We sell outdoor kitchen equipment and want a five-burner propane stove cart for patios and gardens. It is a mid-priced product: cost counts, but it must not look or feel cheap. We expect to sell 4,000 a year.

1. A 300 mm wok and four 180 mm pans must be usable at once. At least one burner must take a 100 mm pan.
2. Total heat is at least 9.5 kW at 2.75 kPa, with at least 2.8 kW on the strongest burner. One burner must turn down to 0.4 kW or less.
3. Any burner carries a 20 kg pot, and the hob carries 60 kg spread evenly.
4. Pans stand 850 to 1,100 mm above the ground.
5. The footprint is at most 1,150 x 800 mm, with handles included and wheels turned any way. Empty mass is at most 55 kg.
6. One person can wheel it over paving with the cylinder and stored pans aboard, and park it so that it stays put.
7. It houses one 9 kg propane cylinder behind closed panels: 310 mm across, 460 mm high, 17 kg full. The foot ring is 200 mm across and 25 to 40 mm deep; the top collar has a bore of 170 mm or more. The cylinder must not tip in transit.
8. Each compartment has at least 129 cm2 of vents high up (ANSI Z21.58) and 60 cm2 at floor level.
9. It accepts our regulator hose: 3/8 inch SAE 45 degree flare, 5/8-18 UNF swivel nut.
10. Every burner lights from its own control, without matches or mains, on a battery sold in any shop.
11. There is closed storage for 20 kg of pans. Doors open with less than 50 N and stay shut while the cart moves.
12. It lives outdoors all year.
13. It ships flat, and the buyer builds it with hand tools. The gas system must arrive assembled and leak-tested.

## Design

**Five pots in about a metre**

The pans decide the plan. In one row, a 300 mm wok and four 180 mm pans take 1,020 mm edge to edge. That leaves 130 mm of the allowed width for gaps, rims, posts and swinging casters, and half the depth goes unused. I put the wok burner in the middle and two burners on each side, 252 mm out and 208 mm apart front to rear. Two 180 mm pans then clear each other by 28 mm, and the wok clears them by about 33 mm. The knobs sit in a row in front of the wok, 58 mm apart.

This fits a hob of 760 x 500 mm in a cabinet 900 x 610 mm over its posts. I could press the burner seats straight into the worktop, but that needs a larger press tool and makes the cabinet top part of the gas test. A drop-in hob can be built and leak-tested by itself. It sits on foam tape and is drawn down by four clips.

**Gas and flame**

At 2.75 kPa propane leaves a jet at √(2 x 2750 / 1.88) = 54 m/s. I choose bores of 0.95 mm for the wok, 0.90 for the large burner, 0.65 for two medium ones and 0.55 for the small one, 2.25 mm2 together. At 94 MJ/m3 that is 11.4 kW for perfect jets and 10.3 kW at a discharge coefficient of 0.9. For simmering, the small burner's tap feeds it through a 0.3 mm bypass. In series with the jet this passes 0.09 / √(0.09² + 0.3025²) = 29% of the full flow, about 0.3 kW.

One 16 mm steel manifold carries all five bought taps. It is welded to a channel bracket that is screwed to the hob's tray, so a spanner on the hose nut loads the tray and not the tap seals. The manifold turns down into the cylinder's bay and ends in the flare fitting, where the factory fits the hose. Aluminium tubes of 6 mm with a 4 mm bore feed the burners. Their 12.6 mm2 is 18 times the wok jet, so they hardly throttle it. The wok's tube has a loop that gives as the hob sags.

Each tap has an ignition switch. Pressing any knob fires a pulse igniter, run from one D cell, at all five electrodes.

**A cylinder under a fire**

The cylinder stands in the right bay. Its foot ring drops through a 205 mm hole in the floor, and the body rests on the rim. A 2 mm steel hook slides 80 mm on two studs, enters the collar and is clamped by wing nuts. For a jolt of 1 g forwards, the hook sees about 170 N x 198 / 420 = 80 N. That is too much for a flat 0.6 mm back panel, so a channel behind the panel takes it.

A galvanised shield roofs this bay, more than 240 mm above the seated cylinder, against heat, drips and sparks. A 16 mm slot from its front edge to the manifold's hole lets the hose in. Louvres high in the back panel open downward. Floor slots let leaked propane out, since it is heavier than air.

**The load path**

Pots stand on three loose cast-iron supports. The longest free finger reaches 72 mm past its leg and is about 5 mm wide and 12 mm deep. A 200 N pot shared by four fingers gives 50 x 72 / 123 = 29 MPa, against about 200 MPa for ordinary grey iron. Welded bar would need nine pieces jigged and joined in each side support; a casting does it in one. The finger tips lie 36 mm from the corner burners' axes, so a 100 mm pan stands safely.

From the supports the load goes through the hob top to the worktop, where two folded angles back up the hob's short ends, then into four corner posts of 1.5 mm steel. A welded carcass would be stiffer but would ship as a box of air. I screw the worktop, base and side panels between the posts with 32 M6 screws into fixed nuts, all driven from outside. The screwed panels keep the frame square.

Two fixed wheels and two legs would be cheaper than four casters. But the cart with cylinder and stored pans weighs up to 52 + 17 + 20 = 89 kg, and lifting one end takes about 440 N. So I use four braked swivel casters rated at 100 kg. If uneven paving puts everything on one diagonal while moving, each carries about 45 kg.

**Making it at 4,000 a year**

Panels, doors, base and worktop are punched and folded, which needs no dedicated dies. This asks for one gauge per piece and notched corners. The posts, four to a cart, justify a blanking die. The hob top is drawn from 1.5 mm stainless steel with sloping walls and pierced afterwards. Burner cups and crowns are die-cast aluminium with walls of about 2.5 mm and draft; only the cups are machined. Injectors are turned brass. Caps are drawn steel, enamelled like the supports. Knobs, door pulls and handles are moulded. Taps, igniter, electrodes, regulator, casters, catches and standard fasteners are bought.

Black steel parts are coated after any welding. Screws exposed to weather are stainless; sheltered ones are zinc plated.

Assembly starts with posts and casters on the base, then side panels, shelves, divider and shields. The hob is built separately: gas rail into the tray, then taps with tubes and burner cups, igniter, hose with regulator, leak test, top plate and knobs. It is clipped into the worktop. The regulator goes in through the open front and the hose into the shield's slot; then the worktop is lowered and screwed between the posts. Doors follow, then the grommet, which waits on the hose and is pushed up over its nut, the cell and the back panel. Crowns, caps and supports are laid on last.

**Check against the brief**

1. Pans: met, with 28 mm between the closest pair.
2. Heat: to be tested. The 9.5 kW total needs a discharge coefficient just over 0.83. The wok burner gives 2.9 kW even at 0.8. Simmer is met by calculation: even a perfect jet gives 1.2 x 0.29 = 0.35 kW, against 0.4.
3. Pots: to be tested. A pot resting on only two fingers doubles the stress to 59 MPa. Fingers 7 mm deep would see 59 x (12 / 7)² = 173 MPa, with little margin. With 60 kg on the hob I estimate that a top plate of 1 mm would see 165 MPa against 215, and sag about 7 mm. At 1.5 mm it sees about 165 / 1.5^(2/3) = 126 MPa and sags 7 / 1.5^(1/3) = 6 mm, as a sheet that sags this far mostly stretches. It costs about 1.5 kg. The clips still go slack under a pot. This stays open: spring clips that follow the sag, or a stiffer hob, have to be worked out before release.
4. Pan height: met, 905 + 11 + 45 = 961 mm, within 850 to 1,100.
5. Footprint: met, about 1,006 x 716 mm with casters and pedals at their widest, of the 1,150 x 800 allowed. Mass: to be weighed. I estimate 45 to 50 kg as drawn, and allow 2 more for heavier casters and for taps with flame-failure devices. That leaves 3 kg.
6. Moving and parking: brakes on all four wheels; pushing 70 mm wheels over rough paving is to be tested, and so is whether the brakes hold the loaded cart on a slope. Fully loaded for cooking, the cart weighs up to 89 + 60 = 149 kg, or 37 kg a caster on average. If it rocks on two casters, each carries 149 / 2 = 75 kg. That would overload a 50 kg type, hence the rating of 100 kg. A make larger than the one drawn may add to the footprint, but no more than the 84 mm left in its depth.
7. Cylinder: met for fit, with a door opening about 350 mm clear for a cylinder of 310. A collar of only 170 mm bore is tight: the corners of the 74 mm wide hook enter it only when the cylinder is pushed back about 1 mm in its seat, which has 2.5 mm of play. The hook is to be tested by jolting.
8. Vents: met, 142 cm2 high and 73 cm2 low in each bay, where 129 and 60 are asked.
9. Hose: met, as the inlet has a 3/8 inch flare with a 45 degree cone and a 5/8-18 UNF thread.
10. Ignition: met by design, with spark gaps of about 3.4 mm on the wok burner and 3.8 mm on the others; to be tested in wind. Flame failure: missed. The taps have no flame-failure device, so a flame blown out leaves gas flowing until the knob is turned off. Each burner needs a thermocouple and a tap that it shuts, at extra cost. Where each thermocouple stands in its flame, and how the larger taps and their leads fit behind the knobs, has to be worked out. The model below doesn't have them yet, and this holds up its release.
11. Storage: met for load, with 10 kg on each of two shelves. Half of 100 N on a shelf's front flange gives about 41 MPa, and DC01 steel yields at 140 or more. Two 15 N magnets hold each door, and it opens with about 31 N at the pull, under the 50 N limit. A 1 g jolt pushes the pans forwards with 200 N, and the left door's magnets hold only 30 N, so each shelf's front flange turns up 25 mm to stop them. Whether pans jump it on rough paving and push the door open is to be tested.
12. Outdoors: not yet met. The hob has no lid, and water can drip through the tray's vents. In the left bay a second, shorter shield catches it above the pans. It ends about 20 mm behind the cell's holder, so the cell stays within reach from the door. In heavy rain water can still leave either shield by its notched corners, and the heat shield also by its hose slot, which lies in front of the cylinder. Both shields still need sealed corners and a drain led clear of pans and cylinder, and the slot a raised edge.
13. Flat shipping and hand assembly: met. Posts and panels ship loose beside a hob about 200 mm deep, and the buyer's joints are screwed or pushed together. Gas system: met. The factory fits the hose and leak-tests it with the hob, as a buyer who screwed it on would have to check that joint for leaks. The buyer only leads it through the shield's slot.

Cost is not yet worked out.

design.py (build123d, millimetres) builds the pieces and their assembly, and ends with product, the parts list, where each made piece names the folder of its shop programs. Its other words: bodies: what moves as one, the first standing still; joins: how the copies of a body hold; joints: a tree, each at 0 in the pose drawn; after: joints that move first; holds_by: the pair that keeps a setting, or hand, or load; flexible: thin and springy; stops: copies that meet at the end of a range; rolls: how it runs on the floor; cables: drawn only; order: each copy with the way it comes from, and how far; show: about six seconds of the product at work; comes_out: pulls right out; along: threaded on before the wire is fixed; carries: the load of its use; yearly: how many are made in a year; spec: the ratings, loads, sizes and flows of such a product; turn: leaves its place by turning. Part 1 of 3:

FILE: design.py
"""Five-burner propane hob in a two-door cabinet on casters."""
from functools import cache
from math import atan2, cos, degrees, hypot, radians, sin, tan

from build123d import *


# Cabinet
WIDTH, DEPTH, TOP, FOOT = 900, 610, 905, 100  # over the posts; heights of the worktop and of the posts' lower ends
POST, POST_T, POST_ROUND = 45, 1.5, 8
PAN_T, PANEL_T, LINER_T, THIN_T, BRACKET_T, BEND_R = 1, 0.8, 0.6, 0.5, 1.5, 1.5  # sheet gauges
RELIEF = 0.5  # corner notches reach this far past the bends
APRON, RAIL, FLOOR = 45, 48, 156
IN_W, IN_D = WIDTH - 2 * POST_T, DEPTH - 2 * POST_T
WALL_H = TOP - APRON - FLOOR
WALL_Z = FLOOR + WALL_H / 2
LEDGE, LIP, FLANGE, SIDE_FLANGE, SIDE_LIP = 34, 12, 28, 40, 20  # hidden flanges
BACK_Y = IN_D / 2 - LEDGE
SCREW_IN, SCREW_PAIR, TOP_SCREW_Z, RAIL_PAIR = 24, (13, 33), TOP - 25, 12
RAIL_Z, MID_Z = FLOOR - RAIL / 2, (TOP + FOOT) / 2
SPARE_IN, SPARE_Z = 28, (TOP - 105, TOP - 220, TOP - 525)  # on the left the lower two carry the shelves
M6_CLEAR, M5_CLEAR, M4_CLEAR = 6.6, 5.5, 4.5
M6_WELD, M5_STUD, M4_CLINCH = 8, 5, 5.4  # holes for DIN 929 weld nuts, clinch studs and clinch nuts
COLLAR_D, COLLAR_H = 2.7, 0.9  # drawn collars for 3.5 tapping screws
BEARER_W, BEARER_H, BEARER_L = 16, 30, 600  # angles that carry the hob and the cylinder
TOP_BEARER_X, BASE_BEARER_X = 382, 124  # from the middle of the hob and of the cylinder
BACKING_L, BACKING_W, BACKING_T, PIVOT_PLATE_T = 32, 13, 2, 3  # plates that spread the moment of a pivot or handle
RIB_W, RIB_H, RIB_PITCH, RIB_END = 13, 1.5, 101, 16
LOUVRE_L, LOUVRE_W, LOUVRE_H, LOUVRE_X = 100, 16, 8, 220  # 142 cm2 high in each bay; ANSI Z21.58 asks 129 for a 20 lb cylinder
SHELF_D, SHELF_H, SHELF_DROP, SHELF_EAR = 532, 26, 16, 10
WASHER_T = 1.6
SHELF_W = IN_W / 2 - PANEL_T - WASHER_T  # washers keep it off the ribs
CYLINDER_X, CYLINDER_Y, CYLINDER_SEAT = 235, 105, 205  # takes the foot ring of a 20 lb propane cylinder
RETAINER_Z, RETAINER_TRAVEL = 576, 80  # lies on the seated cylinder's collar, 576 to 591 high, and lifts clear of one that stands on the floor
RETAINER_T, RETAINER_W, RETAINER_REACH, RETAINER_HOOK = 2, 74, 89, 25  # enters collars of 170 bore and more
RETAINER_PITCH, RETAINER_STUD = 104, -20
BRACE_L, BRACE_W, BRACE_H, BRACE_X = 392, 40, 16, 202  # channel behind the retainer, from the divider to the back panel's flange
SHIELD_LEFT, SHIELD_RIGHT, SHIELD_DROP, SHIELD_LIP = FLANGE + 2, IN_W / 2 - SIDE_LIP - 2, 25, 18  # roofs the cylinder's bay
SHIELD_W, SHIELD_D, GROMMET_HOLE, HOSE_SLOT = SHIELD_RIGHT - SHIELD_LEFT, 2 * BACK_Y - 3, 28, 16
DRIP_W, DRIP_D, DRIP_LIP = SHIELD_RIGHT - 2, 368, 13  # roofs the left bay behind the cell
FOOT_T, CASTER_IN = 4, 24  # a plate in each post takes the caster's stem
WHEEL_D, WHEEL_W, TRAIL, PEDAL_Y, PEDAL_Z, PEDAL_SWING = 70, 24, 24, 38, 80, 20

# Doors
DOOR_W, DOOR_H, DOOR_T, DOOR_GAP = 400, 700, 18, 4
DOOR_X, DOOR_Z = (DOOR_W + DOOR_GAP) / 2, FLOOR + WASHER_T + DOOR_H / 2
PIVOT_X, PIVOT_Y, PIVOT_D, PIVOT_SHOULDER, PIVOT_THREAD = 391, (DOOR_T - IN_D) / 2, 8, 3.6, 12
PIVOT_HEAD_D, PIVOT_HEAD_H, PIVOT_KEY, PIVOT_SOCKET, PIVOT_BLANK = 12, 4, 4, 2.4, 5.35  # rolled M6 thread
DOOR_SWING = 112  # until the door's face meets its post
PULL_X, PULL_Z, PULL_W, PULL_H, PULL_RIM, PULL_DEPTH, PULL_LIP, PULL_WALL = 49, 610, 50, 150, 2, 15, 15, 1.8
PULL_BODY_W, PULL_BODY_H, BARB, BARB_W, BARB_Y = 45, 145, 0.8, 10, 30
CATCH_X, CATCH_PITCH, CATCH_D = 36, 38, 16
STIFFENER_W, STIFFENER_BRIM, STIFFENER_H = 50, 12, DOOR_T + THIN_T - PANEL_T
HANDLE_X, HANDLE_PITCH, HANDLE_H, HANDLE_OUT, HANDLE_BAR, HANDLE_FOOT, HANDLE_WALL, HANDLE_SOLE = 280, 184, 25, 46, 15, 30, 2.5, 3.5
BADGE_W, BADGE_H, BADGE_T = 98, 38, 2
APRON_Z = TOP - APRON / 2

# Hob; its heights count from the worktop
HOB_W, HOB_D, HOB_CORNER, HOB_T = 760, 500, 12, 1.5
SEAL_W, SEAL_FREE, SEAL_T = 15, 3, 2  # foam tape, free and squeezed
RIM_Z, WELL_Z, SEAT_Z, HOB_FILLET, WELL_DRAFT = 12, 8, 14.5, 3, 35
FASCIA_Y, FASCIA_SLOPE, FASCIA_CROWN, FASCIA_BLEND = -243, 10, 6500, 40
TRAY_W, TRAY_D, TRAY_Z, TRAY_LIP = 726, 466, -30, 14
BURNER_X, WOK_Y, BURNER_ROWS = 252, 31, 208
FRONT_Y, REAR_Y = WOK_Y - BURNER_ROWS / 2, WOK_Y + BURNER_ROWS / 2
# Radii of the crown, the cup's bore, its screws, the venturi's throat and the pressed seat; flame slots; propane jet at 2.75 kPa; the crown's gate
BURNERS = {
    "Small": dict(crown=23, bore=14, screws=21, throat=4.5, seat=40, slots=20, jet=0.55, gate=4),
    "Medium": dict(crown=33, bore=17, screws=28, throat=5.5, seat=48, slots=30, jet=0.65, gate=4),
    "Large": dict(crown=47, bore=22, screws=38, throat=7.5, seat=62, slots=42, jet=0.9, gate=6),
    "Wok": dict(crown=61, bore=22, screws=54, throat=8.5, seat=80, slots=54, jet=0.95, gate=9),
}
BYPASS, MEDIUM_BYPASS, SMALL_BYPASS = 0.5, 0.35, 0.3  # simmer bores of the taps, which leave 27 to 29% of the full flame
LAYOUT = [("Medium", -BURNER_X, FRONT_Y), ("Large", -BURNER_X, REAR_Y), ("Wok", 0, WOK_Y), ("Medium", BURNER_X, REAR_Y), ("Small", BURNER_X, FRONT_Y)]
CROWN_Z, CROWN_H, CROWN_PARTING, CAST_WALL, SLOT_W, SLOT_H = 19, 14.5, 3, 2.4, 1.7, 6
GATE_H, CUP_GATE = 2.4, 5  # gate pads of the die castings
CAP_T, CAP_PLAY, CAP_BEND, CAP_SKIRT, CROWN_EDGE = 1.5, 0.3, 1.5, 3, 1.2  # a cap's upright skirt drops over its crown
CORE_R, CORE_H, CORE_SLOTS, RING_R, RING_HOLE, DUCT_W, DUCT_H = 27, 21, 20, 45, 43.5, 18, 11.5  # the wok's inner crown, ring and ducts
SLIT_W, SLIT_END = 1.5, 59  # one slit, across the ring cap and along the rear duct's roof, lights the inner crown
RING_KEY, RING_KEY_D = (5.5, 42), 5.2  # a stud in a notch keeps the two parts of the slit in line
CUP_H, CUP_FOOT, CUP_FEET, CUP_RING, CUP_PAD = SEAT_Z - HOB_T - TRAY_Z, 8, 9.5, 2.5, 1.5
PEG_D, PEG_L, PEG_HOLE = 4, 2.5, 4.3  # two pegs locate each cup in the tray
PORT_Y, PORT_Z, JET_Z = -38, 16, 26
PORT_THREAD, PORT_CONE, PORT_SEAT, PASSAGE_D, PASSAGE_L = 9, 11, 15, 4.5, 40  # M10 x 1 compression port for 6 mm tube
OLIVE_D, OLIVE_ANGLE, OLIVE_Z = 8, 60, PORT_CONE + 0.3  # the cone that closes the olive
OLIVE_TIP = OLIVE_Z + OLIVE_D / 2 / tan(radians(OLIVE_ANGLE / 2))
JET_AF, JET_HEAD, JET_THREAD, JET_BORE, JET_BORE_DEPTH = 7, 5, 7.5, 3, 10  # M6 x 0.75 injector
SPARK_GAP, SPARK_ANGLE, ELECTRODE_HOLE = 3.7, 150, 6.2
KNOB_PITCH, KNOB_D, KNOB_SKIRT, KNOB_H, GRIP_W, GRIP_L, KNOB_WALL = 58, 40, 5, 24, 12, 36, 1.8
KNOB_LIFT, SPINDLE_L, SPINDLE_D, SPINDLE_FLAT, KNOB_TURN, KNOB_PUSH = 44, 58, 6, 1.5, 160, 2  # along the spindle from the manifold
KNOB_FULL, KNOB_CLIP_T = 90, 0.3
DIAL_R, DIAL_TICK, DIAL_LINE, DIAL_DEPTH = 23, 4, 0.6, 0.2  # ticks at off, full and simmer, and an arc between the last two
GASKET_D, GASKET_T, GASKET_HOLE, GASKET_SQUEEZE, GASKET_LIP, GASKET_WIPE = 26, 2, 15, 0.35, 0.5, 0.1
RAIL_T, RAIL_W, RAIL_LEFT, RAIL_RIGHT, RAIL_SCREWS = 2, 52, -150, 200, (188, 15)  # tap bracket, welded to the manifold up to its bend
PIPE_D, PIPE_WALL, PIPE_BEND, PIPE_Y, PIPE_START, PIPE_DROP_X, PIPE_DROP = 16, 1.5, 40, -204, -155, 240, 76
PIPE_Z = TRAY_Z + RAIL_T + PIPE_D / 2
TAP_X = [KNOB_PITCH * i for i in range(-2, 3)]
TAP_SCREWS, TAP_HOLE, TAP_BORE, OUTLET_Y, OUTLET_Z, SADDLE_SEAL_D, SADDLE_SEAL_Z = 13, 6.5, 5, 24, 18, 11, 9.5
TAP_NIP = 0.5  # a tap's feet stand clear of the bracket, so its screws clamp the saddle on the pipe
TUBE_D, TUBE_WALL, TUBE_BEND = 6, 1, 20
LOOP_Y, LOOP_W, LOOP_OUT = 95, 52, 80  # the wok's tube gives as the hob sags under a pot
SPIGOT_D, SPIGOT_L, PLUG_HEAD = 12.8, 8, 2
FLARE_D, FLARE_PITCH, FLARE_L, FLARE_SEAT, FLARE_NOSE, FLARE_BORE, FLARE_RELIEF = 15.875, 25.4 / 18, 16, 13.5, 8, 7, 2.8  # SAE 3/8 flare, 5/8-18 UNF
INLET_AF, INLET_HEX = 19, 8
FLARE_TIP = INLET_HEX + FLARE_L
CLIP_X, CLIP_Y, CLIP_REACH, CLIP_T = 330, 215, 26, 2
IGNITER_AT, IGNITER_PITCH, HOLDER_AT, HOLDER_PITCH, EARTH_AT = (0, 195), 70, (-88, -140), 88, (75, 195)

# Pan supports
GRATE_Z, GRATE_H, GRATE_BAR, GRATE_FRAME, GRATE_GAP = 11, 45, 12, 7, 2
GRATE_X, GRATE_SPLIT, GRATE_D, GRATE_KNEE, GRATE_TIP = 356, 124, 388, 215, -210
GRATE_FRONT, GRATE_BACK = WOK_Y - GRATE_D / 2, WOK_Y + GRATE_D / 2
FINGER_T, FINGER_H, FINGER_LEG, FINGER_LEAN, FINGER_GAP, WOK_GAP = 5, 12, 13, 5, 36, 57

UP, DOWN = (Align.CENTER, Align.CENTER, Align.MIN), (Align.CENTER, Align.CENTER, Align.MAX)
SIDES = (-1, 1)
CORNERS = [(1, -1), (-1, 1), (-1, -1), (1, 1)]


def at(x, y, z, way=(0, 0, 1)):
    """A place whose z axis points along way: for a screw, the side of its head."""
    return Location(Plane((x, y, z), z_dir=way))


# Where the pieces stand
HOB = Pos(0, 0, TOP)
TURNED = Rot(0, 0, 180)
WORKTOP, BASE = HOB * Rot(0, 180, 0), Pos(0, 0, FLOOR) * Rot(0, 180, 0)
SIDE = Location(Plane((IN_W / 2, 0, WALL_Z), x_dir=(0, -1, 0), z_dir=(-1, 0, 0)))
BACK = Location(Plane((0, BACK_Y, WALL_Z), x_dir=(-1, 0, 0), z_dir=(0, 1, 0)))
DIVIDER = Location(Plane((0, 0, WALL_Z), x_dir=(0, 1, 0), z_dir=(1, 0, 0)))
SHELVES = [Pos(-SHELF_W / 2, 0, z + SHELF_DROP) * Rot(180, 0, 0) for z in SPARE_Z[1:]]
RETAINER = Pos(CYLINDER_X, BACK_Y, RETAINER_Z)
BRACE = Pos(BRACE_X, BACK_Y + LINER_T, RETAINER_Z + RETAINER_STUD) * Rot(-90, 0, 0)
SHIELD = Pos(SHIELD_LEFT + SHIELD_W / 2, 0, TOP - APRON - SHIELD_DROP)
DRIP = Pos(-2 - DRIP_W / 2, (SHIELD_D - DRIP_D) / 2, SHIELD.position.Z)
GROMMET = Pos(PIPE_DROP_X, PIPE_Y, SHIELD.position.Z)
REGULATOR = Pos(45, -70, FLOOR)  # lies by the divider until a cylinder is fitted
TOP_BEARERS = [Pos(s * TOP_BEARER_X, 0, TOP - PAN_T) * Rot(0, 0, 90 - 90 * s) for s in SIDES]
BASE_BEARERS = [Pos(CYLINDER_X + s * BASE_BEARER_X, 0, FLOOR - PAN_T) * Rot(0, 0, 90 - 90 * s) for s in SIDES]
POSTS = [Pos(sx * WIDTH / 2, sy * DEPTH / 2, FOOT) * Rot(0, 0, 90 + 90 * sy) for sx, sy in CORNERS]
CASTERS = [Pos(sx * (WIDTH / 2 - CASTER_IN), sy * (DEPTH / 2 - CASTER_IN), 0) for sx, sy in CORNERS]
DOORS = {s: Location(Plane((s * DOOR_X, -IN_D / 2, DOOR_Z), x_dir=(-1, 0, 0), z_dir=(0, 1, 0))) for s in SIDES}
PULLS = {s: Pos(s * PULL_X, -IN_D / 2, PULL_Z) * Rot(90, 0, 90 - 90 * s) for s in SIDES}
STIFFENERS = [DOORS[s] * Pos(s * RIB_PITCH / 2, 0, DOOR_T + THIN_T) * Rot(180, 0, 0) for s in SIDES]
CATCHES = [Pos(s * CATCH_X, -IN_D / 2 + DOOR_T + CATCH_D / 2, z) * Rot(0, flip, 0) for z, flip in ((TOP - APRON, 0), (FLOOR, 180)) for s in SIDES]
TRAY = HOB * Pos(0, 0, TRAY_Z - PANEL_T)
PIPE, BRACKET = HOB * Pos(0, PIPE_Y, PIPE_Z), HOB * Pos(0, PIPE_Y, TRAY_Z)
TAPS = [PIPE * Pos(x, 0, 0) for x in TAP_X]
TILT = Rot(FASCIA_SLOPE, 0, 0)
SPINDLES = [tap * TILT for tap in TAPS]
CUPS = [HOB * Pos(x, y, TRAY_Z) for _, x, y in LAYOUT]
CROWNS = [HOB * Pos(x, y, CROWN_Z) for _, x, y in LAYOUT]
CLIPS = [TRAY * Pos(sx * CLIP_X, sy * CLIP_Y, 0) * Rot(0, 0, 90 * sy) for sx, sy in CORNERS]
IGNITER, HOLDER = HOB * Pos(*IGNITER_AT, TRAY_Z), TRAY * Pos(*HOLDER_AT, 0) * Rot(0, 0, 90)
UNDER = Rot(180, 0, 0)


def post_screws(front, side):
    """Screws at all four posts: heights on the front or rear leg, (distance from the corner, height) on the side leg."""
    return [place for sx, sy in CORNERS for place in (
        *[at(sx * (WIDTH / 2 - SCREW_IN), sy * DEPTH / 2, z, (0, sy, 0)) for z in front],
        *[at(sx * WIDTH / 2, sy * (DEPTH / 2 - y), z, (sx, 0, 0)) for y, z in side])]


WORKTOP_SCREWS = post_screws([TOP_SCREW_Z], [(y, TOP_SCREW_Z) for y in SCREW_PAIR])
SIDE_SCREWS = post_screws([MID_Z], [(SCREW_IN, MID_Z)])
BASE_SCREWS = post_screws([RAIL_Z], [(SCREW_IN, RAIL_Z + s * RAIL_PAIR) for s in SIDES])
SPARE_HOLES = post_screws([], [(SPARE_IN, z) for z in SPARE_Z])
SHELF_POST_SCREWS = [at(-WIDTH / 2, s * (DEPTH / 2 - SPARE_IN), z, (-1, 0, 0)) for z in SPARE_Z[1:] for s in SIDES]
SHELF_WALL_SCREWS = [at(THIN_T, s * 200, z, (1, 0, 0)) for z in SPARE_Z[1:] for s in SIDES]
DIVIDER_FOOT_SCREWS = [at(FLANGE - LIP, s * 200, FLOOR + THIN_T) for s in SIDES]
DIVIDER_BACK_SCREWS = [at(FLANGE - LIP, BACK_Y + LINER_T, WALL_Z + s * 250, (0, 1, 0)) for s in SIDES]
BACK_LOW_SCREWS, BACK_HIGH_SCREWS = ([at(x, BACK_Y + LEDGE / 2, WALL_Z + s * (WALL_H / 2 - LINER_T), (0, 0, -s)) for x in (-320, 0, 320)] for s in SIDES)
RETAINER_STUDS = [RETAINER * at(s * RETAINER_PITCH / 2, LINER_T + BRACKET_T, RETAINER_STUD, (0, 1, 0)) for s in SIDES]
SHIELD_SCREWS = [SHIELD * Pos(sx * (SHIELD_W / 2 + 10), sy * 170, SHIELD_DROP + THIN_T) for sx in SIDES for sy in SIDES]
DRIP_SCREWS = [DRIP * Pos(sx * (DRIP_W / 2 + 8.5), sy * 125, SHIELD_DROP + THIN_T) for sx in SIDES for sy in SIDES]
HANDLE_SCREWS = [at(s * HANDLE_X + e * HANDLE_PITCH / 2, -IN_D / 2 - HANDLE_SOLE, APRON_Z, (0, -1, 0)) for s in SIDES for e in SIDES]
CATCH_SCREWS = [catch * Pos(s * CATCH_PITCH / 2, 0, -2) * UNDER for catch in CATCHES for s in SIDES]
LOW_PIVOTS, HIGH_PIVOTS = ([at(s * PIVOT_X, PIVOT_Y, WALL_Z + e * WALL_H / 2, (0, 0, -e)) for s in SIDES] for e in SIDES)
PIVOTS = LOW_PIVOTS + HIGH_PIVOTS
PLATE_SCREWS = [HOB * Pos(x, y + s * BURNERS[kind]["screws"], SEAT_Z) for kind, x, y in LAYOUT for s in SIDES]
CUP_SCREWS = [TRAY * Pos(x + s * CUP_FEET, y, 0) * UNDER for _, x, y in LAYOUT for s in SIDES]
SADDLE_SCREWS = [TRAY * Pos(x, PIPE_Y + s * TAP_SCREWS, 0) * UNDER for x in TAP_X for s in SIDES]
BRACKET_SCREWS = [TRAY * Pos(RAIL_SCREWS[0], PIPE_Y + s * RAIL_SCREWS[1], 0) * UNDER for s in SIDES]
IGNITER_SCREWS = [TRAY * Pos(*IGNITER_AT) * Pos(s * IGNITER_PITCH / 2, 0, 0) * UNDER for s in SIDES]
HOLDER_SCREWS = [HOLDER * Pos(0, s * HOLDER_PITCH / 2, -2) * UNDER for s in SIDES]
CLIP_SCREWS = [clip * Pos(0, 0, -CLIP_T) * UNDER for clip in CLIPS]
EARTH_SCREW = TRAY * Pos(*EARTH_AT) * UNDER


def behind(screws, grip):
    """Nuts that sit grip under these screws' heads."""
    return [screw * UNDER * Pos(0, 0, grip) for screw in screws]


FRAME_GRIP, SIDE_GRIP = POST_T + PAN_T, POST_T + PANEL_T
FRAME_NUTS = {  # fixed nuts, by the piece that carries them
    "Base-1": behind(BASE_SCREWS, FRAME_GRIP),
    "Side panel-1": behind([s for s in SIDE_SCREWS if s.position.X > 0], SIDE_GRIP),
    "Side panel-2": behind([s for s in SIDE_SCREWS if s.position.X < 0], SIDE_GRIP),
}
WORKTOP_NUTS = {"Worktop-1": behind(WORKTOP_SCREWS, FRAME_GRIP)}
PANEL_NUTS = {
    "Base-1": behind(DIVIDER_FOOT_SCREWS, THIN_T + PAN_T) + behind(BACK_LOW_SCREWS, LINER_T + PAN_T) + behind(CATCH_SCREWS[4:], 2 + PAN_T),
    "Worktop-1": behind(BACK_HIGH_SCREWS, LINER_T + PAN_T) + behind(CATCH_SCREWS[:4], 2 + PAN_T),
}
BACKINGS = behind(HANDLE_SCREWS, HANDLE_SOLE + PAN_T) + behind(LOW_PIVOTS, PAN_T)
BACKING_NUTS = [plate * Pos(0, 0, BACKING_T) for plate in BACKINGS]
SHELF_NUTS = behind(SHELF_POST_SCREWS, SIDE_GRIP + WASHER_T + LINER_T) + behind(SHELF_WALL_SCREWS, THIN_T + LINER_T)
DIVIDER_NUTS = behind(DIVIDER_BACK_SCREWS, THIN_T + LINER_T)
SHIELD_NUTS = (behind(SHIELD_SCREWS[:2], 2 * THIN_T) + behind(SHIELD_SCREWS[2:], THIN_T + PANEL_T)
               + behind(DRIP_SCREWS[:2], THIN_T + PANEL_T) + behind(DRIP_SCREWS[2:], 2 * THIN_T))
WING_NUTS = behind(RETAINER_STUDS, BRACKET_T + LINER_T + RETAINER_T)


# Sheet-metal features
def folded(points, t, length, plane, corner=0):
    """A strip of thickness t whose middle follows points, bent at each; corner rounds its four free corners."""
    with BuildPart() as strip:
        with BuildSketch(plane):
            with BuildLine():
                FilletPolyline(points, radius=max(BEND_R, t) + t / 2)
            trace(line_width=t)
        extrude(amount=length / 2, both=True)
        if corner:
            tips = [plane.from_local_coords((*point, s * length / 2)) for point in (points[0], points[-1]) for s in SIDES]
            fillet([strip.edges().sort_by_distance(tip)[0] for tip in tips], corner)
    return strip.part

def pan(w, d, t, x_flange, y_flange, x_lip=0, y_lip=0):
    """A pan, w x d outside, on z = 0; its flanges may end in lips, inward or (negative) outward."""
    notch = 2 * (BEND_R + t + RELIEF)
    with BuildPart() as tray:
        for plane, span, length, high, lip in ((Plane.XZ, w, d, x_flange, x_lip), (Plane.YZ, d, w, y_flange, y_lip)):
            wall = (span - t) / 2
            half = [(wall, t / 2), (wall, high - t / 2), (span / 2 - lip, high - t / 2)] if lip else [(wall, t / 2), (wall, high)]
            add(folded([(-u, v) for u, v in half[::-1]] + half, t, length - notch, plane))
    return tray.part


def holes(piece, screws, d):
    """Holes under these screws, in the piece that stands at piece."""
    with Locations(*[piece.inverse() * screw for screw in screws]):
        Cylinder(d / 2, 6, align=DOWN, mode=Mode.SUBTRACT)


def collars(screws, grip):
    """Drawn collars in the tray, grip under the heads of these screws."""
    with Locations(*[TRAY.inverse() * screw * Pos(0, 0, -grip) for screw in screws]):
        Cylinder((COLLAR_D + PANEL_T) / 2, PANEL_T + COLLAR_H, align=DOWN)
        Cylinder(COLLAR_D / 2, PANEL_T + COLLAR_H, align=DOWN, mode=Mode.SUBTRACT)


def emboss(form, places, t):
    """Presses form up out of the sheet at these places."""
    with Locations(*places):
        add(form.moved(Pos(0, 0, t)))
        add(form, mode=Mode.SUBTRACT)


def ribs(count, span, t):
    with BuildPart() as rib:
        with BuildSketch():
            SlotOverall(span - 2 * RIB_END + 2 * RIB_H, RIB_W + 2 * RIB_H, rotation=90)
        extrude(amount=RIB_H, taper=45)
    emboss(rib.part, GridLocations(RIB_PITCH, 0, count, 1).locations, t)

def turned(points, rounds=()):
    """A body of revolution about z through points (r, z); rounds: (index of a corner, radius)."""
    with BuildPart() as body:
        with BuildSketch(Plane.XZ) as section:
            with BuildLine():
                Polyline(points, close=True)
            make_face()
            for corner, radius in rounds:
                fillet(section.vertices().sort_by_distance(points[corner])[0], radius)
        revolve(axis=Axis.Z)
    return body.part


def drilled(d, depth):
    """The room that a 118 degree drill leaves under z = 0."""
    return turned([(0, 0), (d / 2, 0), (d / 2, -depth), (0, -depth - 0.3 * d)])


# Cabinet
@cache
def make_right_post():
    long = TOP - FOOT
    with BuildPart() as post:
        add(folded([(-POST, POST_T / 2), (-POST_T / 2, POST_T / 2), (-POST_T / 2, POST)], POST_T, long, Plane.XY.offset(long / 2), POST_ROUND))
        holes(POSTS[0], WORKTOP_SCREWS + SIDE_SCREWS + BASE_SCREWS + SPARE_HOLES, M6_CLEAR)
        with BuildSketch(Plane.XZ), Locations((-SCREW_IN, SPARE_Z[1] - FOOT)):
            SlotOverall(10, M6_CLEAR)
        extrude(amount=-POST_T, mode=Mode.SUBTRACT)
    return post.part


def make_left_post():
    with BuildPart() as post:
        add(make_right_post().mirror(Plane.YZ))
    return post.part


def make_foot_plate():
    with BuildPart() as plate:
        with BuildSketch():
            side = 2 * (CASTER_IN - POST_T)
            RectangleRounded(side, side, 4)
            Circle(10.5 / 2, mode=Mode.SUBTRACT)  # M10 caster stem
        extrude(amount=FOOT_T)
    return plate.part


def make_base():
    with BuildPart() as base:
        add(pan(IN_W, IN_D, PAN_T, RAIL, RAIL, y_lip=LIP))
        holes(BASE, BASE_SCREWS, M6_WELD)
        holes(BASE, DIVIDER_FOOT_SCREWS + BACK_LOW_SCREWS + CATCH_SCREWS, M4_CLINCH)
        holes(BASE, LOW_PIVOTS, M6_CLEAR)
        holes(BASE, [Pos(CYLINDER_X, CYLINDER_Y, FLOOR)], CYLINDER_SEAT)
        with BuildSketch(), Locations((-CYLINDER_X, -150), (CYLINDER_X, -150)), GridLocations(30, 65, 7, 3):  # low vents, 73 cm2 in each bay
            SlotOverall(45, 8, rotation=90)
        extrude(amount=PAN_T, mode=Mode.SUBTRACT)
    return base.part


def make_worktop():
    with BuildPart() as top:
        add(pan(IN_W, IN_D, PAN_T, APRON, APRON, y_lip=LEDGE))
        Box(TRAY_W + 2, TRAY_D + 2, PAN_T, align=UP, mode=Mode.SUBTRACT)
        holes(WORKTOP, WORKTOP_SCREWS, M6_WELD)
        holes(WORKTOP, BACK_HIGH_SCREWS + CATCH_SCREWS, M4_CLINCH)
        holes(WORKTOP, HANDLE_SCREWS + HIGH_PIVOTS, M6_CLEAR)
    return top.part


def make_bearer():
    t = PAN_T
    with BuildPart() as bearer:
        add(folded([(-BEARER_W, -t / 2), (-t / 2, -t / 2), (-t / 2, -BEARER_H)], t, BEARER_L, Plane.XZ))
        with Locations((-t / 2, 0, -BEARER_H)):  # the leg reaches the pan's front and rear walls, and is welded to them
            Box(t, IN_D - 2 * t - 0.8, BEARER_H - 5, align=UP)
    return bearer.part


def backing(t, hole):
    with BuildPart() as plate:
        with BuildSketch():
            RectangleRounded(BACKING_L, BACKING_W, 3)
            Circle(hole / 2, mode=Mode.SUBTRACT)
        extrude(amount=t)
    return plate.part


def make_backing_plate():
    return backing(BACKING_T, M6_CLEAR)


def make_pivot_plate():  # tapped M6 for a door's upper pivot, which goes in with thread lock
    return backing(PIVOT_PLATE_T, 6)


def make_side_panel():
    with BuildPart() as panel:
        add(pan(IN_D, WALL_H, PANEL_T, SIDE_FLANGE, SIDE_LIP))
        ribs(4, WALL_H, PANEL_T)
        holes(SIDE, SIDE_SCREWS, M6_WELD)
        holes(SIDE, SPARE_HOLES, M6_CLEAR)
        holes(SIDE, SHIELD_SCREWS + [TURNED * screw for screw in DRIP_SCREWS], M4_CLEAR)
    return panel.part


def make_back_panel():
    with BuildPart() as louvre:
        with BuildSketch(Plane.YZ):
            Polygon((-LOUVRE_W / 2, 0), (LOUVRE_W / 2, 0), (-LOUVRE_W / 2, LOUVRE_H), align=None)
        extrude(amount=LOUVRE_L / 2, both=True)
        with BuildSketch(Plane.XZ):
            Trapezoid(LOUVRE_L, LOUVRE_H, 45, align=(Align.CENTER, Align.MIN))
        extrude(amount=LOUVRE_W, both=True, mode=Mode.INTERSECT)
    with BuildPart() as panel:
        add(pan(WIDTH - 2 * POST - 2, WALL_H, LINER_T, LEDGE, LEDGE))
        with Locations((-LOUVRE_X, 240), (LOUVRE_X, 240)):  # high vents
            vents = GridLocations(110, 25, 3, 7).locations
        emboss(louvre.part, vents, LINER_T)
        holes(BACK, BACK_LOW_SCREWS + BACK_HIGH_SCREWS + DIVIDER_BACK_SCREWS, M4_CLEAR)
        holes(BACK, RETAINER_STUDS, M5_CLEAR)
    return panel.part


def make_divider():
    with BuildPart() as wall:
        add(pan(2 * BACK_Y, WALL_H, THIN_T, FLANGE, FLANGE))
        holes(DIVIDER, DIVIDER_FOOT_SCREWS + DIVIDER_BACK_SCREWS + SHIELD_SCREWS + DRIP_SCREWS, M4_CLEAR)
        holes(DIVIDER, SHELF_WALL_SCREWS, M5_CLEAR)
    return wall.part


def make_shelf():  # drawn upside down; its front flange turns up in the cabinet, to hold the pans
    t, x, y = LINER_T, (SHELF_W - LINER_T) / 2, (SHELF_D - LINER_T) / 2
    notch = 2 * (BEND_R + t + RELIEF)
    rear = [(LIP - SHELF_D / 2, SHELF_H - t / 2), (-y, SHELF_H - t / 2), (-y, t / 2)]
    with BuildPart() as shelf:
        add(folded([(-x, SHELF_H), (-x, t / 2), (x, t / 2), (x, SHELF_H)], t, SHELF_D - notch, Plane.XZ))
        add(folded(rear + [(-u, t - v) for u, v in rear[::-1]], t, SHELF_W - notch, Plane.YZ))
        with Locations((-SHELF_W / 2, 0, SHELF_H)):  # ears that reach the posts
            Box(LINER_T, DEPTH - 2 * (SPARE_IN - SHELF_EAR), 2 * (SHELF_H - SHELF_DROP), align=(Align.MIN, Align.CENTER, Align.MAX))
        holes(SHELVES[0], SHELF_POST_SCREWS[:2] + SHELF_WALL_SCREWS[:2], M5_CLEAR)
    return shelf.part


def make_heat_shield():  # keeps the hob's heat, drips and sparks from the cylinder
    with BuildPart() as shield:
        add(pan(SHIELD_W, SHIELD_D, THIN_T, SHIELD_DROP + THIN_T, SHIELD_DROP, x_lip=-SHIELD_LIP))
        holes(SHIELD, SHIELD_SCREWS, M4_CLEAR)
        holes(SHIELD, [GROMMET * UNDER], GROMMET_HOLE)
        with Locations(SHIELD.inverse() * GROMMET):  # lets the hose in from the front
            Box(HOSE_SLOT, SHIELD_D, 100, align=(Align.CENTER, Align.MAX, Align.CENTER), mode=Mode.SUBTRACT)
    return shield.part


def make_drip_shield():  # keeps drips from the pans, and ends behind the cell
    with BuildPart() as shield:
        add(pan(DRIP_W, DRIP_D, THIN_T, SHIELD_DROP + THIN_T, SHIELD_DROP, x_lip=-DRIP_LIP))
        holes(DRIP, DRIP_SCREWS, M4_CLEAR)
    return shield.part


def make_retainer():  # slides down on its slots into the cylinder's collar
    t, slots = RETAINER_T, RETAINER_STUD - RETAINER_TRAVEL / 2
    with BuildPart() as hook:
        add(folded([(-t / 2, slots), (-t / 2, t / 2), (t / 2 - RETAINER_REACH, t / 2), (t / 2 - RETAINER_REACH, -RETAINER_HOOK)], t, RETAINER_W, Plane.YZ, 5))
        with BuildSketch(Plane.XZ), Locations((0, slots)):
            RectangleRounded(RETAINER_PITCH + 22, RETAINER_TRAVEL + 24, 5)
        extrude(amount=t)
        with BuildSketch(Plane.XZ), Locations((0, slots)), GridLocations(RETAINER_PITCH, 0, 2, 1):
            SlotOverall(RETAINER_TRAVEL + M5_STUD, M5_CLEAR, rotation=90)
        extrude(amount=t, mode=Mode.SUBTRACT)
    return hook.part


def make_retainer_brace():
    y, t = (BRACE_W - BRACKET_T) / 2, BRACKET_T
    with BuildPart() as brace:
        add(folded([(-y, BRACE_H), (-y, t / 2), (y, t / 2), (y, BRACE_H)], t, BRACE_L, Plane.YZ, 3))
        holes(BRACE, RETAINER_STUDS, M5_STUD)
    return brace.part


def make_door_stiffener():  # forms a closed box with the door's skin, against twist
    t = THIN_T
    half = [((STIFFENER_W - t) / 2, t / 2), ((STIFFENER_W - t) / 2, STIFFENER_H - t / 2), (STIFFENER_W / 2 + STIFFENER_BRIM, STIFFENER_H - t / 2)]
    with BuildPart() as hat:
        add(folded([(-u, v) for u, v in half[::-1]] + half, t, DOOR_H - 2 * LIP - 2, Plane.XZ, 2))
        with BuildSketch():  # tongues that lap the door's lips
            RectangleRounded(STIFFENER_W - 8, DOOR_H - 5, 2)
        extrude(amount=t)
    return hat.part


def door(side):
    with BuildPart() as leaf:
        add(pan(DOOR_W, DOOR_H, PANEL_T, DOOR_T, DOOR_T, y_lip=LIP))
        ribs(3, DOOR_H, PANEL_T)
        with Locations(DOORS[side].inverse() * PULLS[side]):
            Box(PULL_BODY_W + 0.5, PULL_BODY_H + 0.6, PANEL_T, align=DOWN, mode=Mode.SUBTRACT)
        holes(DOORS[side], [pivot * Pos(0, 0, PIVOT_SHOULDER) for pivot in PIVOTS], PIVOT_D + 0.5)
    return leaf.part


def make_left_door():
    return door(-1)


def make_right_door():
    return door(1)


def make_pivot_screw():  # origin under the shoulder
    head = PIVOT_SHOULDER + PIVOT_HEAD_H
    with BuildPart() as screw:
        add(turned([(0, -PIVOT_THREAD), (3, -PIVOT_THREAD), (3, -1), (PIVOT_BLANK / 2, -1), (PIVOT_BLANK / 2, 0), (PIVOT_D / 2, 0), (PIVOT_D / 2, PIVOT_SHOULDER),
                    (PIVOT_HEAD_D / 2, PIVOT_SHOULDER), (PIVOT_HEAD_D / 2, head), (0, head)], [(8, 0.5)]))
        with BuildSketch(Plane.XY.offset(head)):
            RegularPolygon(PIVOT_KEY / 2, 6, major_radius=False)
        extrude(amount=-PIVOT_SOCKET, mode=Mode.SUBTRACT)
    return screw.part


def pull_pocket():
    """The finger room of a pull, open to the front."""
    with BuildPart() as pocket:
        with BuildSketch(Plane.XY.offset(PULL_RIM)), Locations((PULL_LIP / 2, 0)):
            RectangleRounded(PULL_BODY_W - 2 * PULL_WALL - PULL_LIP, PULL_BODY_H - 2 * PULL_WALL, 1.5)
        extrude(amount=PULL_WALL - PULL_RIM - PULL_DEPTH, taper=1.5)
    return pocket.part


def make_pull():
    with BuildPart() as pull:
        with BuildSketch():
            RectangleRounded(PULL_W, PULL_H, 4)
        extrude(amount=PULL_RIM)
        fillet(pull.edges().group_by(Axis.Z)[-1], 1)
        with BuildSketch():
            RectangleRounded(PULL_BODY_W, PULL_BODY_H, 3)
        extrude(amount=-PULL_DEPTH, taper=1)
        add(pull_pocket(), mode=Mode.SUBTRACT)
        inner = -PULL_BODY_W / 2 + PULL_WALL
        with BuildSketch(), Locations((inner + PULL_LIP / 2 + 0.5, 0)):  # room behind the lip, cored from the back
            Rectangle(PULL_LIP + 1, PULL_BODY_H - 2 * PULL_WALL - 4)
        extrude(amount=-PULL_DEPTH, taper=-1, mode=Mode.SUBTRACT)
        wall, catch = PULL_BODY_W / 2, -PANEL_T - 0.3
        with BuildSketch(*[Plane.XZ.offset(s * BARB_Y) for s in SIDES]):  # barbs
            Polygon((wall - 0.5, catch), (wall - 0.5, catch - 5), (wall + BARB, catch - 0.6), (wall + BARB, catch), align=None)
            mirror(about=Plane.YZ)
        extrude(amount=BARB_W / 2, both=True)
    return pull.part


def handle_arm(wall):
    """The section of a handle's arm, wall inside its skin."""
    with BuildSketch() as section:
        Circle(HANDLE_FOOT / 2 - wall)
        Rectangle(HANDLE_FOOT, HANDLE_H - 2 * wall, mode=Mode.INTERSECT)
    return section.sketch


def handle_pockets():
    """The screw pockets, open to the front and to the ends."""
    with BuildPart() as pockets:
        with BuildSketch(Plane.XY.offset(HANDLE_SOLE)), Locations((HANDLE_PITCH / 2, 0)):
            add(handle_arm(HANDLE_WALL + 0.5))
        extrude(amount=HANDLE_OUT, taper=-0.6)
        with BuildSketch(Plane.XY.offset(HANDLE_BAR)), Locations((HANDLE_PITCH / 2 + HANDLE_FOOT / 2, 0)):
            Rectangle(HANDLE_FOOT, HANDLE_H - 2 * HANDLE_WALL - 0.4)
        extrude(amount=HANDLE_OUT, taper=-0.6)
        mirror(about=Plane.YZ)
    return pockets.part


def make_handle():  # z points away from the apron
    neck, front = HANDLE_OUT - HANDLE_BAR, 22
    with BuildPart() as hollow:  # the grip is cored from behind, with three ribs
        with BuildSketch(Plane.XY.offset(neck)):
            Rectangle(HANDLE_PITCH, HANDLE_H - 2 * HANDLE_WALL)
            with GridLocations(HANDLE_PITCH, 0, 2, 1):
                Circle(HANDLE_FOOT / 2 + 0.1, mode=Mode.SUBTRACT)
            with GridLocations(HANDLE_PITCH / 5, 0, 3, 1):
                Rectangle(1.2, HANDLE_H, mode=Mode.SUBTRACT)
        extrude(amount=HANDLE_BAR, taper=1)
        with Locations((0, 0, HANDLE_OUT - front)):
            Cylinder(front - HANDLE_WALL, HANDLE_PITCH, rotation=(0, 90, 0), mode=Mode.INTERSECT)
    with BuildPart() as handle:
        with BuildSketch(Plane.XY.offset(neck)):
            Rectangle(HANDLE_PITCH, HANDLE_H)
            with GridLocations(HANDLE_PITCH, 0, 2, 1):
                add(handle_arm(0))
        extrude(amount=HANDLE_BAR, taper=1)
        with BuildSketch(Plane.YZ), Locations((0, HANDLE_OUT - front)):  # the grip's round front
            Circle(front)
        extrude(amount=HANDLE_PITCH, both=True, mode=Mode.INTERSECT)
        with BuildSketch(Plane.XZ), Locations((0, HANDLE_OUT / 2)):
            RectangleRounded(HANDLE_PITCH + HANDLE_FOOT + 1, HANDLE_OUT + 1, HANDLE_BAR)
        extrude(amount=HANDLE_H, both=True, mode=Mode.INTERSECT)
        with BuildSketch(Plane.XY.offset(neck)), GridLocations(HANDLE_PITCH, 0, 2, 1):
            add(handle_arm(0))
        extrude(amount=-neck, taper=0.6)
        add(hollow.part, mode=Mode.SUBTRACT)
        add(handle_pockets(), mode=Mode.SUBTRACT)
        with GridLocations(HANDLE_PITCH, 0, 2, 1):
            Cylinder(M6_CLEAR / 2, HANDLE_SOLE, align=UP, mode=Mode.SUBTRACT)
    return handle.part


def make_badge():
    with BuildPart() as badge:
        with BuildSketch():
            RectangleRounded(BADGE_W, BADGE_H, 4)
        extrude(amount=BADGE_T)
    return badge.part


# Hob
def grate_outline(left, right, grow=0):
    """The plan of the supports between x = left and right; the front edge sweeps forward toward the hob's ends."""
    front = [(x, y) for x, y in ((-GRATE_X, GRATE_TIP), (-GRATE_KNEE, GRATE_FRONT), (GRATE_KNEE, GRATE_FRONT), (GRATE_X, GRATE_TIP)) if left <= x <= right]
    points = [(left, GRATE_FRONT)] * (left > -GRATE_X) + front + [(right, GRATE_FRONT)] * (right < GRATE_X) + [(right, GRATE_BACK), (left, GRATE_BACK)]
    with BuildSketch() as plan:
        Polygon(*points, align=None)
        if grow:
            offset(amount=grow, kind=Kind.INTERSECTION)
        for corner in plan.vertices():
            knee, tip = abs(abs(corner.X) - GRATE_KNEE) < 10, corner.Y < GRATE_FRONT - 20
            fillet(plan.vertices().sort_by_distance(corner)[0], 300 - grow if knee else max((20 if tip else 5) + grow, 2))
    return plan.sketch


def fascia(under):
    """The crowned face that the knobs stand on, blended into the rim."""
    with BuildPart() as swell:
        with Locations(Pos(0, FASCIA_Y, RIM_Z) * TILT * Pos(0, 0, -FASCIA_CROWN) * Rot(90, 0, 0)):
            Cylinder(FASCIA_CROWN - under, HOB_D)
        with Locations((0, FASCIA_Y, WELL_Z)):
            Box(1000, 260, 60, align=UP, mode=Mode.INTERSECT)
            Box(1100, 300, RIM_Z - WELL_Z - under, align=UP)
        fillet(swell.edges().filter_by(GeomType.ELLIPSE).sort_by(Axis.Y)[0], FASCIA_BLEND + under)
        with Locations((0, HOB_FILLET - HOB_D / 2, WELL_Z)):
            Box(2 * GRATE_X - 40, 90, 40, align=(Align.CENTER, Align.MIN, Align.MIN), mode=Mode.INTERSECT)
    return swell.part

@cache
def hob_form(under):
    """All that lies under the hob top's face, or under a skin that far inside it."""
    floor, lean = WELL_Z - under, under * tan(radians(45 - WELL_DRAFT / 2))
    with BuildPart() as form:
        with BuildSketch(Plane.XY.offset(-20)):
            RectangleRounded(HOB_W - 2 * under, HOB_D - 2 * under, HOB_CORNER - under)
        extrude(amount=20 + RIM_Z - under)
        fillet(form.edges().group_by(Axis.Z)[-1], HOB_FILLET - under)
        add(fascia(under))
        with BuildSketch(Plane.XY.offset(floor)):
            add(grate_outline(-GRATE_X, GRATE_X, GRATE_GAP + lean))
        extrude(amount=30, taper=-WELL_DRAFT, mode=Mode.SUBTRACT)
        brink = [e for e in form.edges(Select.NEW) if e.center().Z > floor + 1]
        fillet(brink, HOB_FILLET - under)
        fillet(form.faces().filter_by(Plane.XY).sort_by(Axis.Z)[1].edges(), HOB_FILLET - HOB_T + under)
        for kind, x, y in LAYOUT:
            r, rise = BURNERS[kind]["seat"] - under / 3, SEAT_Z - WELL_Z
            seat = turned([(0, floor - 1), (r + 14, floor - 1), (r + 14, floor), (r + 8, floor), (r, floor + rise), (0, floor + rise)],
                          [(3, HOB_FILLET + under), (4, HOB_FILLET + HOB_T - under)])
            add(seat.moved(Pos(x, y)))
    return form.part


def electrode_place(kind):
    return Rot(0, 0, SPARK_ANGLE) * Pos(BURNERS[kind]["crown"] + SPARK_GAP + 1, 0, 0)


def knob_seat(x):
    """Where a spindle meets the fascia, in the hob."""
    slope = radians(FASCIA_SLOPE)
    reach = (RIM_Z - PIPE_Z) * cos(slope) + (PIPE_Y - FASCIA_Y) * sin(slope) - x * x / (2 * FASCIA_CROWN)
    return Pos(x, PIPE_Y, PIPE_Z) * TILT * Pos(0, 0, reach) * Rot(0, degrees(x / FASCIA_CROWN), 0)

def hob_holes():
    """(place, diameter) of each hole in the hob top."""
    return [*[(Pos(x, y, SEAT_Z), 2 * (BURNERS[kind]["bore"] + CUP_RING) + 1) for kind, x, y in LAYOUT],
            *[(Pos(x, y, SEAT_Z) * electrode_place(kind), 7.5) for kind, x, y in LAYOUT],
            *[(HOB.inverse() * screw, 5) for screw in PLATE_SCREWS],
            *[(knob_seat(x), GASKET_HOLE) for x in TAP_X]]


def dial():
    """The marks round a knob, whose grip points to +y at off."""
    with BuildSketch() as marks:
        with BuildLine():
            CenterArc((0, 0), DIAL_R, 90 + KNOB_FULL, KNOB_TURN - KNOB_FULL)
        trace(line_width=DIAL_LINE)
        with Locations(*[Rot(0, 0, turn) * Pos(0, DIAL_R + DIAL_TICK / 4) for turn in (0, KNOB_FULL, KNOB_TURN)]):
            Rectangle(DIAL_LINE, DIAL_TICK)
    return marks.sketch


def make_hob_top():
    with BuildPart() as top:
        add(hob_form(0))
        add(hob_form(HOB_T), mode=Mode.SUBTRACT)
        split(bisect_by=Plane.XY.offset(SEAL_T))
        add([Solid.make_cylinder(d / 2, 4, Plane(place).offset(-2)) for place, d in hob_holes()], mode=Mode.SUBTRACT)
        with BuildSketch(*[Plane(knob_seat(x)).offset(-DIAL_DEPTH) for x in TAP_X]):
            add(dial())
        extrude(amount=1, mode=Mode.SUBTRACT)
    return top.part


def cup_pegs(kind):
    return [(0, PORT_Y + 6, 0), (0, BURNERS[kind]["bore"] - 5, 0)]


def make_tray():
    high = SEAL_T - TRAY_Z + 2 * PANEL_T
    with BuildPart() as tray:
        add(pan(TRAY_W, TRAY_D, PANEL_T, high, high, -TRAY_LIP, -TRAY_LIP))
        holes(TRAY, CUP_SCREWS + SADDLE_SCREWS + BRACKET_SCREWS + IGNITER_SCREWS + [EARTH_SCREW], M4_CLEAR)
        holes(TRAY, [place * Pos(peg) for place, (kind, _, _) in zip(CUPS, LAYOUT) for peg in cup_pegs(kind)], PEG_HOLE)
        collars(CLIP_SCREWS, CLIP_T)
        collars(HOLDER_SCREWS, 2)
        with BuildSketch():
            with Locations((PIPE_DROP_X - 12, PIPE_Y)):
                Rectangle(54, 26)
            with Locations(HOLDER_AT):
                Circle(10)
            with Locations((-BURNER_X, WOK_Y), (BURNER_X, WOK_Y), (-130, 170), (150, 170)), GridLocations(16, 0, 5, 1):  # vents
                SlotOverall(45, 8, rotation=90)
        extrude(amount=PANEL_T, mode=Mode.SUBTRACT)
    return tray.part


def make_hob_clip():  # draws the hob down on its seal
    t, high = CLIP_T, -PAN_T - TRAY_Z + PANEL_T
    with BuildPart() as clip:
        add(folded([(-25, -t / 2), (CLIP_REACH, -t / 2), (CLIP_REACH, high - t / 2), (CLIP_REACH + 14, high - t / 2)], t, 20, Plane.XZ, 3))
        Cylinder(M4_CLEAR / 2, t, align=DOWN, mode=Mode.SUBTRACT)
    return clip.part


def make_tap_bracket():
    y, t = (RAIL_W - RAIL_T) / 2, RAIL_T
    with BuildPart() as bracket:
        add(folded([(-y, 12), (-y, t / 2), (y, t / 2), (y, 12)], t, RAIL_RIGHT - RAIL_LEFT, Plane.YZ.offset((RAIL_LEFT + RAIL_RIGHT) / 2), 3))
        holes(BRACKET, SADDLE_SCREWS + BRACKET_SCREWS, M4_CLEAR)
    return bracket.part


def bent_tube(points, d, wall, radius):
    with BuildPart() as tube:
        with BuildLine() as path:
            FilletPolyline(points, radius=radius)
        with BuildSketch(Plane(points[0], z_dir=Vector(points[1]) - Vector(points[0]))):
            Circle(d / 2)
            Circle(d / 2 - wall, mode=Mode.SUBTRACT)
        sweep(path=path.line)
    return tube.part


MANIFOLD_PATH = [(PIPE_START, 0, 0), (PIPE_DROP_X, 0, 0), (PIPE_DROP_X, 0, -PIPE_DROP)]


def make_manifold():
    with BuildPart() as pipe:
        add(bent_tube(MANIFOLD_PATH, PIPE_D, PIPE_WALL, PIPE_BEND))
        with Locations(*[(x, 0, 0) for x in TAP_X]):
            Cylinder(TAP_HOLE / 2, PIPE_D, align=UP, mode=Mode.SUBTRACT)
    return pipe.part


def make_manifold_plug():
    with BuildPart() as plug:
        add(turned([(0, -SPIGOT_L), (SPIGOT_D / 2 - 0.5, -SPIGOT_L), (SPIGOT_D / 2, 0.5 - SPIGOT_L), (SPIGOT_D / 2, 0), (PIPE_D / 2, 0), (PIPE_D / 2, PLUG_HEAD), (0, PLUG_HEAD)]))
    return plug.part


def make_gas_inlet():
    tip, cone = FLARE_TIP, (FLARE_SEAT - FLARE_NOSE) / 2
    with BuildPart() as inlet:
        with BuildSketch():
            RegularPolygon(INLET_AF / 2, 6, major_radius=False)
        extrude(amount=INLET_HEX)
        add(turned([(0, -SPIGOT_L), (SPIGOT_D / 2 - 0.5, -SPIGOT_L), (SPIGOT_D / 2, 0.5 - SPIGOT_L), (SPIGOT_D / 2, 0), (0, 0)]))
        add(turned([(0, INLET_HEX), (FLARE_SEAT / 2, INLET_HEX), (FLARE_SEAT / 2, INLET_HEX + FLARE_RELIEF), (FLARE_D / 2, INLET_HEX + FLARE_RELIEF), (FLARE_D / 2, tip - (FLARE_D - FLARE_NOSE) / 2),
                    (FLARE_SEAT / 2, tip - cone), (FLARE_NOSE / 2, tip), (0, tip)]))
        Hole(FLARE_BORE / 2)
    return inlet.part


def make_saddle_seal():  # origin on the manifold's axis; drawn 0.4 into the pipe
    with BuildPart() as seal:
        Cylinder(SADDLE_SEAL_D / 2, SADDLE_SEAL_Z, align=UP)
        Cylinder(PIPE_D / 2 - 0.4, PIPE_D, rotation=(0, 90, 0), mode=Mode.SUBTRACT)
        Hole(3)
    return seal.part


def tube_offset(burner):
    """From a tap's outlet to its cup's port: across, along and up, between the ends of the tube."""
    _, x, y = LAYOUT[burner]
    return x - TAP_X[burner], y + PORT_Y - PIPE_Y - OUTLET_Y + 2 * PORT_SEAT, TRAY_Z + PORT_Z - PIPE_Z - OUTLET_Z


def tube_path(burner):
    """A corner burner's tube lies in one plane, and steps aside between two straights."""
    across, along, up = tube_offset(burner)
    step, lead = hypot(across, up), along / 2 if LAYOUT[burner][2] == FRONT_Y else 75
    return [(0, 0, 0), (0, lead, 0), (step, along - lead, 0), (step, along, 0)]


TUBE_STARTS = [tap * Pos(0, OUTLET_Y - PORT_SEAT, OUTLET_Z) for tap in TAPS]


def tube_place(burner):
    across, _, up = tube_offset(burner)
    return TUBE_STARTS[burner] * Rot(0, -degrees(atan2(up, across)), 0)


def make_front_tube():
    return bent_tube(tube_path(0), TUBE_D, TUBE_WALL, TUBE_BEND)


def make_rear_tube():
    return bent_tube(tube_path(1), TUBE_D, TUBE_WALL, TUBE_BEND)


def wok_path():
    _, along, up = tube_offset(2)
    return [(0, 0, 0), (0, LOOP_Y, 0), (LOOP_OUT, LOOP_Y, 0), (LOOP_OUT, LOOP_Y + LOOP_W, 0), (0, LOOP_Y + LOOP_W, up), (0, along, up)]


def make_wok_tube():
    return bent_tube(wok_path(), TUBE_D, TUBE_WALL, TUBE_BEND)


@cache
def gas_port():
    """The room of a compression port under z = 0."""
    with BuildPart() as port:
        Cylinder(5, PORT_THREAD, align=DOWN)
        add([drilled(9, PORT_CONE), drilled(TUBE_D + 0.1, PORT_SEAT)])
        add(turned([(0, 0), (OLIVE_D / 2, 0), (OLIVE_D / 2, -OLIVE_Z), (0, -OLIVE_TIP)]))
    return port.part


PORT = at(0, PORT_Y, PORT_Z, (0, -1, 0))


def gate_pad(y, z, wide):
    """The flat at the back of a die casting where its gate is trimmed; it hangs under the parting at z."""
    with Locations((0, y + 0.2, z)):
        Box(wide, 2, GATE_H, align=(Align.CENTER, Align.MAX, Align.MAX))


def port_core():
    """The lead that the die's slide cores in a cup's gas boss."""
    return turned([(0, 0), (4.1, 0), (3.7, -10), (2.8, -11), (2.6, -14), (2, -15), (1.7, -30), (0, -30)])
